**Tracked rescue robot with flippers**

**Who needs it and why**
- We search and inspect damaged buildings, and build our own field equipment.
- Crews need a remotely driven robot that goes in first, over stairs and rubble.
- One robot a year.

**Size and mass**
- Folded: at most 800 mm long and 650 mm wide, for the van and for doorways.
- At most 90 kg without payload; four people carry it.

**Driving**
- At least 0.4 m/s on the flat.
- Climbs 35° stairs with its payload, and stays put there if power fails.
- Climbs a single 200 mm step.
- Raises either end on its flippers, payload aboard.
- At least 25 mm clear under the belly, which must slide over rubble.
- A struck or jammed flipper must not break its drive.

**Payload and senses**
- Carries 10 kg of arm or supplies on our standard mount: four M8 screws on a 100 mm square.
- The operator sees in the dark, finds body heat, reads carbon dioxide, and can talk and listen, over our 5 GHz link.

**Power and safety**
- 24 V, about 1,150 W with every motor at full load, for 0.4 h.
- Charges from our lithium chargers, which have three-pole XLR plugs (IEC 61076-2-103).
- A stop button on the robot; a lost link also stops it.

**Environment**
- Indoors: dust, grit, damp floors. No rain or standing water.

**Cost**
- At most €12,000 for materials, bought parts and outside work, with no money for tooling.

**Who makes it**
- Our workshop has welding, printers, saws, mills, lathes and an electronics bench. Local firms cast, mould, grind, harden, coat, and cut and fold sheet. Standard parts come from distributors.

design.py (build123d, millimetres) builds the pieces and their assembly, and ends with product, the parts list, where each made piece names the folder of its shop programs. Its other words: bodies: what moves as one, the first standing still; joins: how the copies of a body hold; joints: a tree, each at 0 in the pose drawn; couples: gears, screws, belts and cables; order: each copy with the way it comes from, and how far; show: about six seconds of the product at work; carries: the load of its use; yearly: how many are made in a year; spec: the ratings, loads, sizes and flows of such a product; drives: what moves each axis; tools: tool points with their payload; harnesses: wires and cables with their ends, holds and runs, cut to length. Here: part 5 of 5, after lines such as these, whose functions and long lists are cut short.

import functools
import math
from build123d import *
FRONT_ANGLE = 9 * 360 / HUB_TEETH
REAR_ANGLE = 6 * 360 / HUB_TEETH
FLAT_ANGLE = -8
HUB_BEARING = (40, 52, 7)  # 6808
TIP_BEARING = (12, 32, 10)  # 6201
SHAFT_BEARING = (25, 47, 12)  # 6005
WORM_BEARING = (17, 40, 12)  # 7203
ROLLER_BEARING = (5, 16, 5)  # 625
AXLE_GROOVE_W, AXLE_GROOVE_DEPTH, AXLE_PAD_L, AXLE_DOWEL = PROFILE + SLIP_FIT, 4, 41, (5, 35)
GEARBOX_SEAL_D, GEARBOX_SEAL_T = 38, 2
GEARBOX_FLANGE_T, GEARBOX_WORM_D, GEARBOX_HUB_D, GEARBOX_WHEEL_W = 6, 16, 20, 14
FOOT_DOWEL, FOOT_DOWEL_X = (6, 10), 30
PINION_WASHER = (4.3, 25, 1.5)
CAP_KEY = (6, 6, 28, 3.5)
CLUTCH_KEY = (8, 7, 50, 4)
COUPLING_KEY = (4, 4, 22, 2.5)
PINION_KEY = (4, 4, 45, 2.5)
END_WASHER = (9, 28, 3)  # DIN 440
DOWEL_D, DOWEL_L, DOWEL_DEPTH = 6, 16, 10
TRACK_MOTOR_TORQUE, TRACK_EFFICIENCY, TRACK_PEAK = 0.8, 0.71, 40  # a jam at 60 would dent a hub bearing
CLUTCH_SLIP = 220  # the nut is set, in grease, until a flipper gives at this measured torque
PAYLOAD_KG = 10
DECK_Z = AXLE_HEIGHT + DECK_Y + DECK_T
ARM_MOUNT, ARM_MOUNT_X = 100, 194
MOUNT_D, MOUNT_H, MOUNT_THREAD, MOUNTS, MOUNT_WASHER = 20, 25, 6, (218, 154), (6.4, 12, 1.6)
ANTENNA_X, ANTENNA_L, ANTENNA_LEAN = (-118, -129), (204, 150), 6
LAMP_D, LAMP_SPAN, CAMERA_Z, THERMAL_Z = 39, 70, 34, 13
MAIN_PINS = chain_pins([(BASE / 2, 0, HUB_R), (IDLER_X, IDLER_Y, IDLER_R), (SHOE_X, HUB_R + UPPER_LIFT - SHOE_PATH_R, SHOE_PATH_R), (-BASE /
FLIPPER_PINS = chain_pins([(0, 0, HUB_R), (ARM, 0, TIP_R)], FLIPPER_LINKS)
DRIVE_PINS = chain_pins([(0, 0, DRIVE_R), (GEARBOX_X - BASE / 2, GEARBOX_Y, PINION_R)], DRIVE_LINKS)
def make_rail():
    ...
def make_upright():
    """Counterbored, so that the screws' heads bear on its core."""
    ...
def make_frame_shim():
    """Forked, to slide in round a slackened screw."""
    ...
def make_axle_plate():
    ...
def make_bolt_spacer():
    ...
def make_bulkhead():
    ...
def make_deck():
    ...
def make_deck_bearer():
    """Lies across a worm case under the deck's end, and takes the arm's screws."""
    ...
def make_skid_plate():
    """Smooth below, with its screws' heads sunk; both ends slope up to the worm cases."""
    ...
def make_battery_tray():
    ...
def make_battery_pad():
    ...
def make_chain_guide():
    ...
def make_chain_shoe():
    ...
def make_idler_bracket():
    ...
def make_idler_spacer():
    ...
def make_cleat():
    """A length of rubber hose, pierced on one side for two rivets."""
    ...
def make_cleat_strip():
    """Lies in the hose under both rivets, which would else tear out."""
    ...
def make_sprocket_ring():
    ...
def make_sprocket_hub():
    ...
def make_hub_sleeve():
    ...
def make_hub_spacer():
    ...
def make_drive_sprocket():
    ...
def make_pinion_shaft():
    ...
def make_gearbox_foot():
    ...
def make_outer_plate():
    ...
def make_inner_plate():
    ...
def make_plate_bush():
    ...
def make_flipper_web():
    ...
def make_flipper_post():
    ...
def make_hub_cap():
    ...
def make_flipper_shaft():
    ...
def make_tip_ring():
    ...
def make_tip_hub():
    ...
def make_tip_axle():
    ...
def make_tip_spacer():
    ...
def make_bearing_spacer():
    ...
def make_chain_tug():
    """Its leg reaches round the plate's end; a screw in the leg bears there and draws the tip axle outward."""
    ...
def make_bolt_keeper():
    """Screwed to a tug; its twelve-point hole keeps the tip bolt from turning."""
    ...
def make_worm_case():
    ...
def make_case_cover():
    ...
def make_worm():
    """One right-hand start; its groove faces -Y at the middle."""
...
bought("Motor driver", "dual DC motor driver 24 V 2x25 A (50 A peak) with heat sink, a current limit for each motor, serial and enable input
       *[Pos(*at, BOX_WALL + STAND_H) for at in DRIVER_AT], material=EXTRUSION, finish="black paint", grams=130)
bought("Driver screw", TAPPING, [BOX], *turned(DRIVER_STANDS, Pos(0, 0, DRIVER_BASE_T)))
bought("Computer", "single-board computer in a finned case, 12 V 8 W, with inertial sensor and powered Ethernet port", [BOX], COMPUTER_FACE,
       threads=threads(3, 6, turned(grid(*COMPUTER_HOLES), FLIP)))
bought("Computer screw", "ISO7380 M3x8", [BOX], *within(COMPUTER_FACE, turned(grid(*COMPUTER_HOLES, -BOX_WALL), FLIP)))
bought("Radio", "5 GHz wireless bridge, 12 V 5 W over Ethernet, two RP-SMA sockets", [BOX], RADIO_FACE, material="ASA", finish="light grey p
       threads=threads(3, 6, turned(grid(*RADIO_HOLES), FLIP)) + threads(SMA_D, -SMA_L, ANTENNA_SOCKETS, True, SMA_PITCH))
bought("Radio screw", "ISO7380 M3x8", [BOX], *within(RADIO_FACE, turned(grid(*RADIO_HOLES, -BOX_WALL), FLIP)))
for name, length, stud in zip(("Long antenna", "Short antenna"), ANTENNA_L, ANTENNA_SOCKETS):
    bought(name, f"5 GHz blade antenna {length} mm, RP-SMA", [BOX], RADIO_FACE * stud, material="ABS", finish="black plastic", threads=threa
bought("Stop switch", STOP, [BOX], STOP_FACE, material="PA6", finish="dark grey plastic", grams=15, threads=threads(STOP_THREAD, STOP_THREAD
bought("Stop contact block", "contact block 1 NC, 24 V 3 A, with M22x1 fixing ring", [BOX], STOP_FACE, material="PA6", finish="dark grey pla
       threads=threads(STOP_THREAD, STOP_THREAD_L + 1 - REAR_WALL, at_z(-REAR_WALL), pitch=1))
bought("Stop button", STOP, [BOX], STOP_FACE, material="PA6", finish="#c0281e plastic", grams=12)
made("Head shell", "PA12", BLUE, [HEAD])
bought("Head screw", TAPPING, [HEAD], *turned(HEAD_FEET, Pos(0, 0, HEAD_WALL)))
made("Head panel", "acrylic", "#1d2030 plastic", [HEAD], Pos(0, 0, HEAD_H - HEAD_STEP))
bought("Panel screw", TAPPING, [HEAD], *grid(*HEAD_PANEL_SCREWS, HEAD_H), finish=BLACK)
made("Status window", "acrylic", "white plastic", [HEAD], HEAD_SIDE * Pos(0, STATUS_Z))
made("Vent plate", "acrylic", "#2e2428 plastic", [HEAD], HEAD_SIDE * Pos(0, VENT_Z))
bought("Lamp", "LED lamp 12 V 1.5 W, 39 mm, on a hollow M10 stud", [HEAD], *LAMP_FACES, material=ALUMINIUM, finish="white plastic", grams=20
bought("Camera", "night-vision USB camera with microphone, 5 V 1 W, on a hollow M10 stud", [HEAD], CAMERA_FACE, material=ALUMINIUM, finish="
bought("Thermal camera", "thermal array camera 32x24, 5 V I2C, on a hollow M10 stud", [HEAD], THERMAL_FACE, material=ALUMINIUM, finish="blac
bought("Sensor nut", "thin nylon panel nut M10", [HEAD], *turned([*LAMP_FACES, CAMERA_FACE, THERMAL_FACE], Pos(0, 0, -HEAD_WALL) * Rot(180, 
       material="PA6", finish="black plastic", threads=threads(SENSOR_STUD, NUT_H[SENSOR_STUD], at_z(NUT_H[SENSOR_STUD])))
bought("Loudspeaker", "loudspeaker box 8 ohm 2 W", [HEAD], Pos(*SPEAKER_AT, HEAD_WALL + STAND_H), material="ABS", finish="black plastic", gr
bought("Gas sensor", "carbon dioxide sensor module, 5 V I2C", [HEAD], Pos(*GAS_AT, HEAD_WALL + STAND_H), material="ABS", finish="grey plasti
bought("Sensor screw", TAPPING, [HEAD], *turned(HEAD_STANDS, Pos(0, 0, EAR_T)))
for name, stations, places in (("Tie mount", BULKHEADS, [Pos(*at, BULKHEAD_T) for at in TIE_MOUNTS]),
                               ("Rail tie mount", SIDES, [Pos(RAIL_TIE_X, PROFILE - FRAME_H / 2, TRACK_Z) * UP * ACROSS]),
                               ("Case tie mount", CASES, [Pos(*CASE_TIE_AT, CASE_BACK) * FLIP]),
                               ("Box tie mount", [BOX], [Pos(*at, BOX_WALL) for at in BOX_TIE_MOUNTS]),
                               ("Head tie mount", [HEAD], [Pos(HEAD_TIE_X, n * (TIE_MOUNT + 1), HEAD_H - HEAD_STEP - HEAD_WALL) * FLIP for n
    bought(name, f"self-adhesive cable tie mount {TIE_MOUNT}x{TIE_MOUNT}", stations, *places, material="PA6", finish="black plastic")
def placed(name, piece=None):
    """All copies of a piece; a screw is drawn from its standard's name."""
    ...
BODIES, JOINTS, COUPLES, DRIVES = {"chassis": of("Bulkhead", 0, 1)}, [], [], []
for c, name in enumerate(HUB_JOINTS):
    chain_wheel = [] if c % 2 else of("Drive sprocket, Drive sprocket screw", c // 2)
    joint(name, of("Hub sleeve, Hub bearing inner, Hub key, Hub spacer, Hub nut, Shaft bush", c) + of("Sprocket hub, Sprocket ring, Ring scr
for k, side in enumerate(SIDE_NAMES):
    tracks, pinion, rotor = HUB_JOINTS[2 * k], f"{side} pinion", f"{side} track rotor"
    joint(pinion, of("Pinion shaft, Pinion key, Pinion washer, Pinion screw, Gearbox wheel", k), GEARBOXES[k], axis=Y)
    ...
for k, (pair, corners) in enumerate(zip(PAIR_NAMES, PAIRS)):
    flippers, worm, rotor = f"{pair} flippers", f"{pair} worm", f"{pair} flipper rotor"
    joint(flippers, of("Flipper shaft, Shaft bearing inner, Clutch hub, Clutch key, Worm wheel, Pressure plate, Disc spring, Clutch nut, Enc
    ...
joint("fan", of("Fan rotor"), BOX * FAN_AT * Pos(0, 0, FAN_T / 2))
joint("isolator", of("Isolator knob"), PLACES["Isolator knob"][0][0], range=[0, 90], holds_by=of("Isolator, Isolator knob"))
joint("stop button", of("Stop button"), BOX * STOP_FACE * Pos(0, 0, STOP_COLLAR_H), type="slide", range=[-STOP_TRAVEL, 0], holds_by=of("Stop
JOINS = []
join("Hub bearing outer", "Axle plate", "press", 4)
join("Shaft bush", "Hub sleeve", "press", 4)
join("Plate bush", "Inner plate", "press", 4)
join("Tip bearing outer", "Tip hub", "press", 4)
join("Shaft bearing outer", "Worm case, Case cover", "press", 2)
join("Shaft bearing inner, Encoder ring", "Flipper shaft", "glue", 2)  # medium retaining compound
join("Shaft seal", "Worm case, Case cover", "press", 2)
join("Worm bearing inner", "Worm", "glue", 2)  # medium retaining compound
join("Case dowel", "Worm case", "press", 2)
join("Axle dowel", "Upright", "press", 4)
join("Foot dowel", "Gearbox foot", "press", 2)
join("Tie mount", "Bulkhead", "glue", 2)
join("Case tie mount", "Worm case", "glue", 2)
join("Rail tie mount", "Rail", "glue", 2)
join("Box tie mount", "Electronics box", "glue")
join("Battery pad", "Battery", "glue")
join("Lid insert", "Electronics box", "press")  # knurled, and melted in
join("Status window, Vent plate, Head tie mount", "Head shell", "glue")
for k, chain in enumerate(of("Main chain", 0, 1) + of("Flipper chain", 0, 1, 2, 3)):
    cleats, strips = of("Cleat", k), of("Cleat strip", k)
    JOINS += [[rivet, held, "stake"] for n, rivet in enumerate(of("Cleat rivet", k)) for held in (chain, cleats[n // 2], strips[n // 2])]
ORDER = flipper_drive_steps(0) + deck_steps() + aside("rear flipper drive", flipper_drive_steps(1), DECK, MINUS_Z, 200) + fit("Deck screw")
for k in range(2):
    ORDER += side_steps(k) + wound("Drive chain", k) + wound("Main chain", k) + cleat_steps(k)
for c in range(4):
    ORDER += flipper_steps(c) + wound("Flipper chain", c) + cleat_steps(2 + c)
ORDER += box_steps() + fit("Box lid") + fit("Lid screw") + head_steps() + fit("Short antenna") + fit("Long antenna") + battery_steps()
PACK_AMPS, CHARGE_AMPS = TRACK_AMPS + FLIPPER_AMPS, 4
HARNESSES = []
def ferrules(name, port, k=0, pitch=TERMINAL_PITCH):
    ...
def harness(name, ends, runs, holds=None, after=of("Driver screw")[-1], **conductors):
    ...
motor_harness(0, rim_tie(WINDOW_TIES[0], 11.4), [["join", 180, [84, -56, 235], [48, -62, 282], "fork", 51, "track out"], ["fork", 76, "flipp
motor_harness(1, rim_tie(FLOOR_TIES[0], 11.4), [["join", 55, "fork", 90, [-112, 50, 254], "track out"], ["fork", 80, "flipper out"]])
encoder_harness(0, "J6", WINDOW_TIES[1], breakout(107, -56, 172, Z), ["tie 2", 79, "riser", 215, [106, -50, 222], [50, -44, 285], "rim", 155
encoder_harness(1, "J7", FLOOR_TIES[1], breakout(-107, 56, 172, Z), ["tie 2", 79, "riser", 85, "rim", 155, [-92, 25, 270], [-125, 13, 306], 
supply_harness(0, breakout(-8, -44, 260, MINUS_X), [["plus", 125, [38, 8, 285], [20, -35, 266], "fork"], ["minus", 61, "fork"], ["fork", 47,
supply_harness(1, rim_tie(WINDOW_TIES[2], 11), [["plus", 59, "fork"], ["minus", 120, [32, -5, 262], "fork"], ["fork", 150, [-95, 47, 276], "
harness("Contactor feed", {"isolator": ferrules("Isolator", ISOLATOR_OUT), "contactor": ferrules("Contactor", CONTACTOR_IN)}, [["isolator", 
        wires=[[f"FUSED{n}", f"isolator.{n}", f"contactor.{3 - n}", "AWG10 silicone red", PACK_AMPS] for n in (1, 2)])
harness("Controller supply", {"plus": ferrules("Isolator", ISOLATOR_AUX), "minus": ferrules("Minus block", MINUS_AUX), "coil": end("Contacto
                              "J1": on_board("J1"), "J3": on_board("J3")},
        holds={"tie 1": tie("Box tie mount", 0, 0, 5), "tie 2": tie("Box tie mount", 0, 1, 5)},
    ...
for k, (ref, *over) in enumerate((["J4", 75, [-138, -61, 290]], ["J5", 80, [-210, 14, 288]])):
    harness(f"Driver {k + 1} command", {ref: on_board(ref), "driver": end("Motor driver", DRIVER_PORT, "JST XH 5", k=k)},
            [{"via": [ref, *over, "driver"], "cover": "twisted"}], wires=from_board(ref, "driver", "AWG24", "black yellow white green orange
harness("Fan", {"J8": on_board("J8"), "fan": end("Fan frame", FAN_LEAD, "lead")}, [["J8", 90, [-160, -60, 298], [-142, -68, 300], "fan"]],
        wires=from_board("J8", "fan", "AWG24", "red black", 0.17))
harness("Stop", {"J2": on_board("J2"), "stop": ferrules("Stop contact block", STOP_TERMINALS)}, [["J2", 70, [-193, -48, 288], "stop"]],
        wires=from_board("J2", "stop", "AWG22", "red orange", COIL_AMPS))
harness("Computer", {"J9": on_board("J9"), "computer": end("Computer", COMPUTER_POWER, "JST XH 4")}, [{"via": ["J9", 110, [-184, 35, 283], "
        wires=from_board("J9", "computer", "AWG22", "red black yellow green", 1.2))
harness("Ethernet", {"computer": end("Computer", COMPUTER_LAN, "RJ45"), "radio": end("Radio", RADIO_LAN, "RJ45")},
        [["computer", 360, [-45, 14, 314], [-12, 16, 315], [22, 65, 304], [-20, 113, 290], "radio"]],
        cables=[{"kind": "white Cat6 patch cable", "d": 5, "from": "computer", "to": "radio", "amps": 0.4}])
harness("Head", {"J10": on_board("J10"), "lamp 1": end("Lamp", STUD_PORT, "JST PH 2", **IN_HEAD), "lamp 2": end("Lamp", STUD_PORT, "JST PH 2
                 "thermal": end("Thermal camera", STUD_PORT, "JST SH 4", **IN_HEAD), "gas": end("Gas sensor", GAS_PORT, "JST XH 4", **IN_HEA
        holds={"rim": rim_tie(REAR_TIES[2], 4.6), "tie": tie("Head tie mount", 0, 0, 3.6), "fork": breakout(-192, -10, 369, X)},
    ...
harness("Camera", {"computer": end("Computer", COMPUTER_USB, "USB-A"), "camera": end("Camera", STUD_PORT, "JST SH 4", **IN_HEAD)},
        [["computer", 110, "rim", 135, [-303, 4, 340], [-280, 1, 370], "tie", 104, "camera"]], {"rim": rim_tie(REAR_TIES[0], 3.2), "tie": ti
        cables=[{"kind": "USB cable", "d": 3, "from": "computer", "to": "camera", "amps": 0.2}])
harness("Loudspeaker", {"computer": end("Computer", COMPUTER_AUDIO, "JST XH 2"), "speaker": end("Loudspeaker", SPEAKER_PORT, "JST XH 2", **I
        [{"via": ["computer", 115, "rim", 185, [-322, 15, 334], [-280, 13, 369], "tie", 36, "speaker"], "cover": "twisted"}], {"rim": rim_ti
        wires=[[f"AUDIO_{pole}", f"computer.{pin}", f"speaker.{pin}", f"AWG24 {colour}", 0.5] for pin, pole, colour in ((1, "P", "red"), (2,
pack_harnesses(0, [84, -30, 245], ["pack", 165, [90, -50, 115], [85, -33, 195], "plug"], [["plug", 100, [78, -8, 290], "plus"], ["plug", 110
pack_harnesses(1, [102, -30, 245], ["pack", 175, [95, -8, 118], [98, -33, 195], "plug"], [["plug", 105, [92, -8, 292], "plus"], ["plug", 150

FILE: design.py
harness("Charging", {"socket": ferrules("Charge socket", CHARGE_TERMINALS, pitch=CHARGE_PITCH), "plus": ferrules("Isolator", ISOLATOR_CHARGE),
                     "minus": ferrules("Minus block", MINUS_CHARGE)}, [["socket", 70, [118, 5, 245], "plus"], ["socket", 120, [105, -6, 218], [55, -12, 240], "minus"]],
        wires=[[net, f"socket.{pin}", to, f"AWG18 silicone {colour}", amps] for pin, (net, to, colour, amps) in
               enumerate((("CHARGE1", "plus.1", "red", CHARGE_AMPS), ("GND", "minus.1", "black", 2 * CHARGE_AMPS), ("CHARGE2", "plus.2", "red", CHARGE_AMPS)), 1)])


if __name__ == "__main__":
    assembly = Compound(children=[
        *placed("Rail", make_rail()),  # Rail
        *placed("Upright", make_upright()),  # Upright
        *placed("Frame shim", make_frame_shim()),  # Frame shim
        *placed("Frame screw"),  # Frame screw
        *placed("Axle plate", make_axle_plate()),  # Axle plate
        *placed("Axle dowel", make_dowel(*AXLE_DOWEL)),  # Axle dowel
        *placed("Bolt spacer", make_bolt_spacer()),  # Bolt spacer
        *placed("Axle bolt"),  # Axle bolt
        *placed("Axle nut", make_nylon_insert_nut(5)),  # Axle nut
        *placed("Chain guide", make_chain_guide()),  # Chain guide
        *placed("Guide screw"),  # Guide screw
        *placed("Roller inner", make_inner_ring(ROLLER_BEARING)),  # Roller inner
        *placed("Roller outer", make_outer_ring(ROLLER_BEARING)),  # Roller outer
        *placed("Roller washer", make_washer(5.3, 10, 1)),  # Roller washer
        *placed("Roller screw"),  # Roller screw
        *placed("Chain shoe", make_chain_shoe()),  # Chain shoe
        *placed("Shoe screw"),  # Shoe screw
        *placed("Idler bracket", make_idler_bracket()),  # Idler bracket
        *placed("Bracket screw"),  # Bracket screw
        *placed("Idler inner", make_inner_ring(ROLLER_BEARING)),  # Idler inner
        *placed("Idler outer", make_outer_ring(ROLLER_BEARING)),  # Idler outer
        *placed("Idler spacer", make_idler_spacer()),  # Idler spacer
        *placed("Idler bolt"),  # Idler bolt
        *placed("Idler nut", make_nylon_insert_nut(5)),  # Idler nut
        *placed("Guide nut", make_t_nut(4)),  # Guide nut
        *placed("Foot nut", make_t_nut(5)),  # Foot nut
        *placed("Upper rail nut", make_t_nut(5)),  # Upper rail nut
        *placed("Main chain", make_chain(MAIN_PINS, 2)),  # Main chain
        *placed("Flipper chain", make_chain(FLIPPER_PINS, 2)),  # Flipper chain
        *placed("Cleat", make_cleat()),  # Cleat
        *placed("Cleat strip", make_cleat_strip()),  # Cleat strip
        *placed("Cleat rivet", make_cleat_rivet()),  # Cleat rivet
        *placed("Hub sleeve", make_hub_sleeve()),  # Hub sleeve
        *placed("Hub bearing inner", make_inner_ring(HUB_BEARING)),  # Hub bearing inner
        *placed("Hub bearing outer", make_outer_ring(HUB_BEARING)),  # Hub bearing outer
        *placed("Hub key", make_hub_key()),  # Hub key
        *placed("Sprocket hub", make_sprocket_hub()),  # Sprocket hub
        *placed("Sprocket ring", make_sprocket_ring()),  # Sprocket ring
        *placed("Ring screw"),  # Ring screw
        *placed("Hub spacer", make_hub_spacer()),  # Hub spacer
        *placed("Hub nut", make_lock_nut()),  # Hub nut
        *placed("Shaft bush", make_shaft_bush()),  # Shaft bush
        *placed("Drive sprocket", make_drive_sprocket()),  # Drive sprocket
        *placed("Drive sprocket screw"),  # Drive sprocket screw
        *placed("Drive chain", make_chain(DRIVE_PINS, 1)),  # Drive chain
        *placed("Pinion shaft", make_pinion_shaft()),  # Pinion shaft
        *placed("Pinion key", make_key(PINION_KEY)),  # Pinion key
        *placed("Pinion washer", make_washer(*PINION_WASHER)),  # Pinion washer
        *placed("Pinion screw"),  # Pinion screw
        *placed("Gearbox foot", make_gearbox_foot()),  # Gearbox foot
        *placed("Foot dowel", make_dowel(*FOOT_DOWEL)),  # Foot dowel
        *placed("Foot bolt"),  # Foot bolt
        *placed("Gearbox screw"),  # Gearbox screw
        *placed("Gearbox housing", make_gearbox_housing()),  # Gearbox housing
        *placed("Gearbox cover", make_gearbox_cover()),  # Gearbox cover
        *placed("Gearbox seal", make_washer(GEARBOX_HUB_D, GEARBOX_SEAL_D, GEARBOX_SEAL_T)),  # Gearbox seal
        *placed("Gearbox worm", make_gearbox_worm()),  # Gearbox worm
        *placed("Gearbox wheel", make_gearbox_wheel()),  # Gearbox wheel
        *placed("Track motor front", make_track_motor_front()),  # Track motor front
        *placed("Track motor stator", make_track_motor_can()),  # Track motor stator
        *placed("Track motor rear", make_track_motor_rear()),  # Track motor rear
        *placed("Track motor rotor", make_track_motor_rotor()),  # Track motor rotor
        *placed("Motor screw"),  # Motor screw
        *placed("Flipper shaft", make_flipper_shaft()),  # Flipper shaft
        *placed("Inner plate", make_inner_plate()),  # Inner plate
        *placed("Plate bush", make_plate_bush()),  # Plate bush
        *placed("Outer plate", make_outer_plate()),  # Outer plate
        *placed("Flipper web", make_flipper_web()),  # Flipper web
        *placed("Flipper post", make_flipper_post()),  # Flipper post
        *placed("Inner plate screw"),  # Inner plate screw
        *placed("Outer plate screw"),  # Outer plate screw
        *placed("Hub cap", make_hub_cap()),  # Hub cap
        *placed("Cap screw"),  # Cap screw
        *placed("Cap key", make_key(CAP_KEY)),  # Cap key
        *placed("End washer", make_washer(*END_WASHER)),  # End washer
        *placed("End screw"),  # End screw
        *placed("Tip hub", make_tip_hub()),  # Tip hub
        *placed("Tip ring", make_tip_ring()),  # Tip ring
        *placed("Tip ring screw"),  # Tip ring screw
        *placed("Tip bearing inner", make_inner_ring(TIP_BEARING)),  # Tip bearing inner
        *placed("Tip bearing outer", make_outer_ring(TIP_BEARING)),  # Tip bearing outer
        *placed("Tip axle", make_tip_axle()),  # Tip axle
        *placed("Bearing spacer", make_bearing_spacer()),  # Bearing spacer
        *placed("Tip spacer", make_tip_spacer()),  # Tip spacer
        *placed("Chain tug", make_chain_tug()),  # Chain tug
        *placed("Tug screw"),  # Tug screw
        *placed("Tug nut", make_nut(5)),  # Tug nut
        *placed("Tip bolt"),  # Tip bolt
        *placed("Bolt keeper", make_bolt_keeper()),  # Bolt keeper
        *placed("Keeper screw"),  # Keeper screw
        *placed("Bulkhead", make_bulkhead()),  # Bulkhead
        *placed("Bulkhead screw"),  # Bulkhead screw
        *placed("Worm case", make_worm_case()),  # Worm case
        *placed("Case bolt"),  # Case bolt
        *placed("Case dowel", make_dowel(DOWEL_D, DOWEL_L)),  # Case dowel
        *placed("Case cover", make_case_cover()),  # Case cover
        *placed("Cover screw"),  # Cover screw
        *placed("Grease nipple", make_grease_nipple()),  # Grease nipple
        *placed("Shaft bearing inner", make_inner_ring(SHAFT_BEARING)),  # Shaft bearing inner
        *placed("Shaft bearing outer", make_outer_ring(SHAFT_BEARING)),  # Shaft bearing outer
        *placed("Shaft seal", make_shaft_seal()),  # Shaft seal
        *placed("Clutch hub", make_clutch_hub()),  # Clutch hub
        *placed("Clutch key", make_key(CLUTCH_KEY)),  # Clutch key
        *placed("Worm wheel", make_worm_wheel()),  # Worm wheel
        *placed("Pressure plate", make_pressure_plate()),  # Pressure plate
        *placed("Disc spring", make_disc_spring()),  # Disc spring
        *placed("Clutch nut", make_lock_nut()),  # Clutch nut
        *placed("Worm", make_worm()),  # Worm
        *placed("Worm bearing inner", make_inner_ring(WORM_BEARING)),  # Worm bearing inner
        *placed("Worm bearing outer", make_outer_ring(WORM_BEARING)),  # Worm bearing outer
        *placed("Worm cap", make_worm_cap()),  # Worm cap
        *placed("Worm cap screw"),  # Worm cap screw
        *placed("Coupling", make_coupling()),  # Coupling
        *placed("Coupling screw"),  # Coupling screw
        *placed("Coupling key", make_key(COUPLING_KEY)),  # Coupling key
        *placed("Gearhead housing", make_gearhead_housing()),  # Gearhead housing
        *placed("Gearhead carrier", make_gearhead_carrier()),  # Gearhead carrier
        *placed("Flipper motor stator", make_flipper_motor()),  # Flipper motor stator
        *placed("Flipper motor rotor", make_flipper_motor_rotor()),  # Flipper motor rotor
        *placed("Flipper brake", make_flipper_brake()),  # Flipper brake
        *placed("Motor adapter", make_motor_adapter()),  # Motor adapter
        *placed("Gearhead screw"),  # Gearhead screw
        *placed("Adapter screw"),  # Adapter screw
        *placed("Angle encoder", make_angle_encoder()),  # Angle encoder
        *placed("Encoder ring", make_encoder_ring()),  # Encoder ring
        *placed("Encoder screw"),  # Encoder screw
        *placed("Deck", make_deck()),  # Deck
        *placed("Deck bearer", make_deck_bearer()),  # Deck bearer
        *placed("Bearer screw"),  # Bearer screw
        *placed("Deck screw"),  # Deck screw
        *placed("Grommet", make_grommet()),  # Grommet
        *placed("Battery tray", make_battery_tray()),  # Battery tray
        *placed("Tray screw"),  # Tray screw
        *placed("Tray nut", make_nylon_insert_nut(5)),  # Tray nut
        *placed("Skid plate", make_skid_plate()),  # Skid plate
        *placed("Skid screw"),  # Skid screw
        *placed("Battery", make_battery()),  # Battery
        *placed("Battery pad", make_battery_pad()),  # Battery pad
        *placed("Battery strap", make_battery_strap()),  # Battery strap
        *placed("Isolator", make_isolator()),  # Isolator
        *placed("Isolator knob", make_isolator_knob()),  # Isolator knob
        *placed("Contactor", make_contactor()),  # Contactor
        *placed("Minus block", make_minus_block()),  # Minus block
        *placed("Charge socket", make_charge_socket()),  # Charge socket
        *placed("Switchgear screw"),  # Switchgear screw
        *placed("Rubber mount", make_rubber_mount()),  # Rubber mount
        *placed("Mount washer", make_washer(*MOUNT_WASHER)),  # Mount washer
        *placed("Mount screw"),  # Mount screw
        *placed("Electronics box", make_electronics_box()),  # Electronics box
        *placed("Box lid", make_box_lid()),  # Box lid
        *placed("Lid insert", make_insert()),  # Lid insert
        *placed("Lid screw"),  # Lid screw
        *placed("Finger guard", make_finger_guard()),  # Finger guard
        *placed("Fan frame", make_fan_frame()),  # Fan frame
        *placed("Fan rotor", make_fan_rotor()),  # Fan rotor
        *placed("Filter mat", make_filter_mat()),  # Filter mat
        *placed("Fan grille", make_fan_grille()),  # Fan grille
        *placed("Fan screw"),  # Fan screw
        *placed("Service cover", make_service_cover()),  # Service cover
        *placed("Service screw"),  # Service screw
        *placed("Controller board", make_controller_board()),  # Controller board
        *placed("Board screw"),  # Board screw
        *placed("Motor driver", make_motor_driver()),  # Motor driver
        *placed("Driver screw"),  # Driver screw
        *placed("Computer", make_computer()),  # Computer

        *placed("Computer screw"),  # Computer screw
        *placed("Radio", make_radio()),  # Radio
        *placed("Radio screw"),  # Radio screw
        *placed("Long antenna", make_antenna(ANTENNA_L[0])),  # Long antenna
        *placed("Short antenna", make_antenna(ANTENNA_L[1])),  # Short antenna
        *placed("Stop switch", make_stop_switch()),  # Stop switch
        *placed("Stop contact block", make_stop_contact_block()),  # Stop contact block
        *placed("Stop button", make_stop_button()),  # Stop button
        *placed("Head shell", make_head_shell()),  # Head shell
        *placed("Head screw"),  # Head screw
        *placed("Head panel", make_head_panel()),  # Head panel
        *placed("Panel screw"),  # Panel screw
        *placed("Status window", make_status_window()),  # Status window
        *placed("Vent plate", make_vent_plate()),  # Vent plate
        *placed("Lamp", make_stud_sensor(LAMP_D, 4, LAMP_D - 8, "JST PH 2")),  # Lamp
        *placed("Camera", make_stud_sensor(20, 5, 10, "JST SH 4")),  # Camera
        *placed("Thermal camera", make_stud_sensor(15, 4, 7, "JST SH 4")),  # Thermal camera
        *placed("Sensor nut", make_nut(10)),  # Sensor nut
        *placed("Loudspeaker", make_loudspeaker()),  # Loudspeaker
        *placed("Gas sensor", make_gas_sensor()),  # Gas sensor
        *placed("Sensor screw"),  # Sensor screw
        *placed("Tie mount", make_tie_mount()),  # Tie mount
        *placed("Rail tie mount", make_tie_mount()),  # Rail tie mount
        *placed("Case tie mount", make_tie_mount()),  # Case tie mount
        *placed("Box tie mount", make_tie_mount()),  # Box tie mount
        *placed("Head tie mount", make_tie_mount()),  # Head tie mount
    ])

product = {
    "name": "Tracked rescue robot with four flippers",
    "yearly": 1,
    "pieces": PIECES,
    "bodies": BODIES,
    "joins": JOINS,
    "joints": JOINTS,
    "couples": COUPLES,
    "drives": DRIVES,
    "tools": [{"on": "Deck-1", "at": [ARM_MOUNT_X, 0, DECK_Z], "payload_kg": PAYLOAD_KG}],
    "carries": [{"on": ["Deck-1"], "newtons": 10 * PAYLOAD_KG}],
    "order": ORDER,
    # Pack 1, 24 V 50 A: XT90 plug, isolator (40 A fuse), contactor, driver 1; left track motor and rear flipper motor by "Front motors"
    # Pack 2, 24 V 50 A: XT90 plug, isolator (40 A fuse), contactor, driver 2; right track motor and front flipper motor by "Rear motors"
    #   a track motor takes 13 A and is limited to 15, a flipper motor 10 A and 12, on silicone leads that bear 38 A
    #   so a pack gives 23 A, and 27 for seconds, on silicone leads that bear 51 A
    #   turned to charge, the isolator parts the packs from all this and joins each to its own pin of the charge socket ("Charging", 29.4 V 4 A)
    # Auxiliary 24 V 1.2 A, from either pack by its 5 A fuse and a diode, by "Controller supply"; the board measures both packs
    #   the contactor's coil (J3) lies between the stop button (J2, "Stop") and a watchdog timer's transistor: either cuts all four motors and brakes
    # Brakes 24 V 2 x 0.5 A: each driver feeds those of its own two motors (J4 to J6, J5 to J7), so they close when its pack, fuse or contactor opens
    #   they open only on command, while the watchdog runs and that driver reports ready
    # 12 V 2 A, from U1: fan (J8), computer (J9) with radio ("Ethernet"), camera and loudspeaker, lamps (J10, "Head")
    # 5 V 1 A, from U2: microcontroller, encoders and thermistors (J6, J7), thermal camera and gas sensor (J10); drivers' commands by J4 and J5
    "harnesses": HARNESSES,
    "show": [
        {"move": {"front flippers": 90 - FRONT_ANGLE, "rear flippers": 90 - REAR_ANGLE, "right tracks": 150, "left tracks": -150, "fan": 700}, "seconds": 1.5},
        {"move": {"front flippers": 45 - FRONT_ANGLE, "rear flippers": FLAT_ANGLE - REAR_ANGLE, "right tracks": 340, "left tracks": 40, "fan": 1400}, "seconds": 2},
        {"move": {"front flippers": FLAT_ANGLE - FRONT_ANGLE, "right tracks": 530, "left tracks": 230, "fan": 2100}, "seconds": 1.5},
        {"move": {"front flippers": 0, "rear flippers": 0, "right tracks": 720, "left tracks": 360, "fan": 2880}, "seconds": 1.5},
    ],
    "spec": {"grams": 80000, "volts": 24, "watts": 1150, "run_hours": 0.4, "mates": [["Deck-1", f"holes {ARM_MOUNT}"]],
             "loads": [{"joint": "front flippers", "newton_metres": CLUTCH_SLIP}, {"joint": "right tracks", "newton_metres": TRACK_PEAK}]},
}
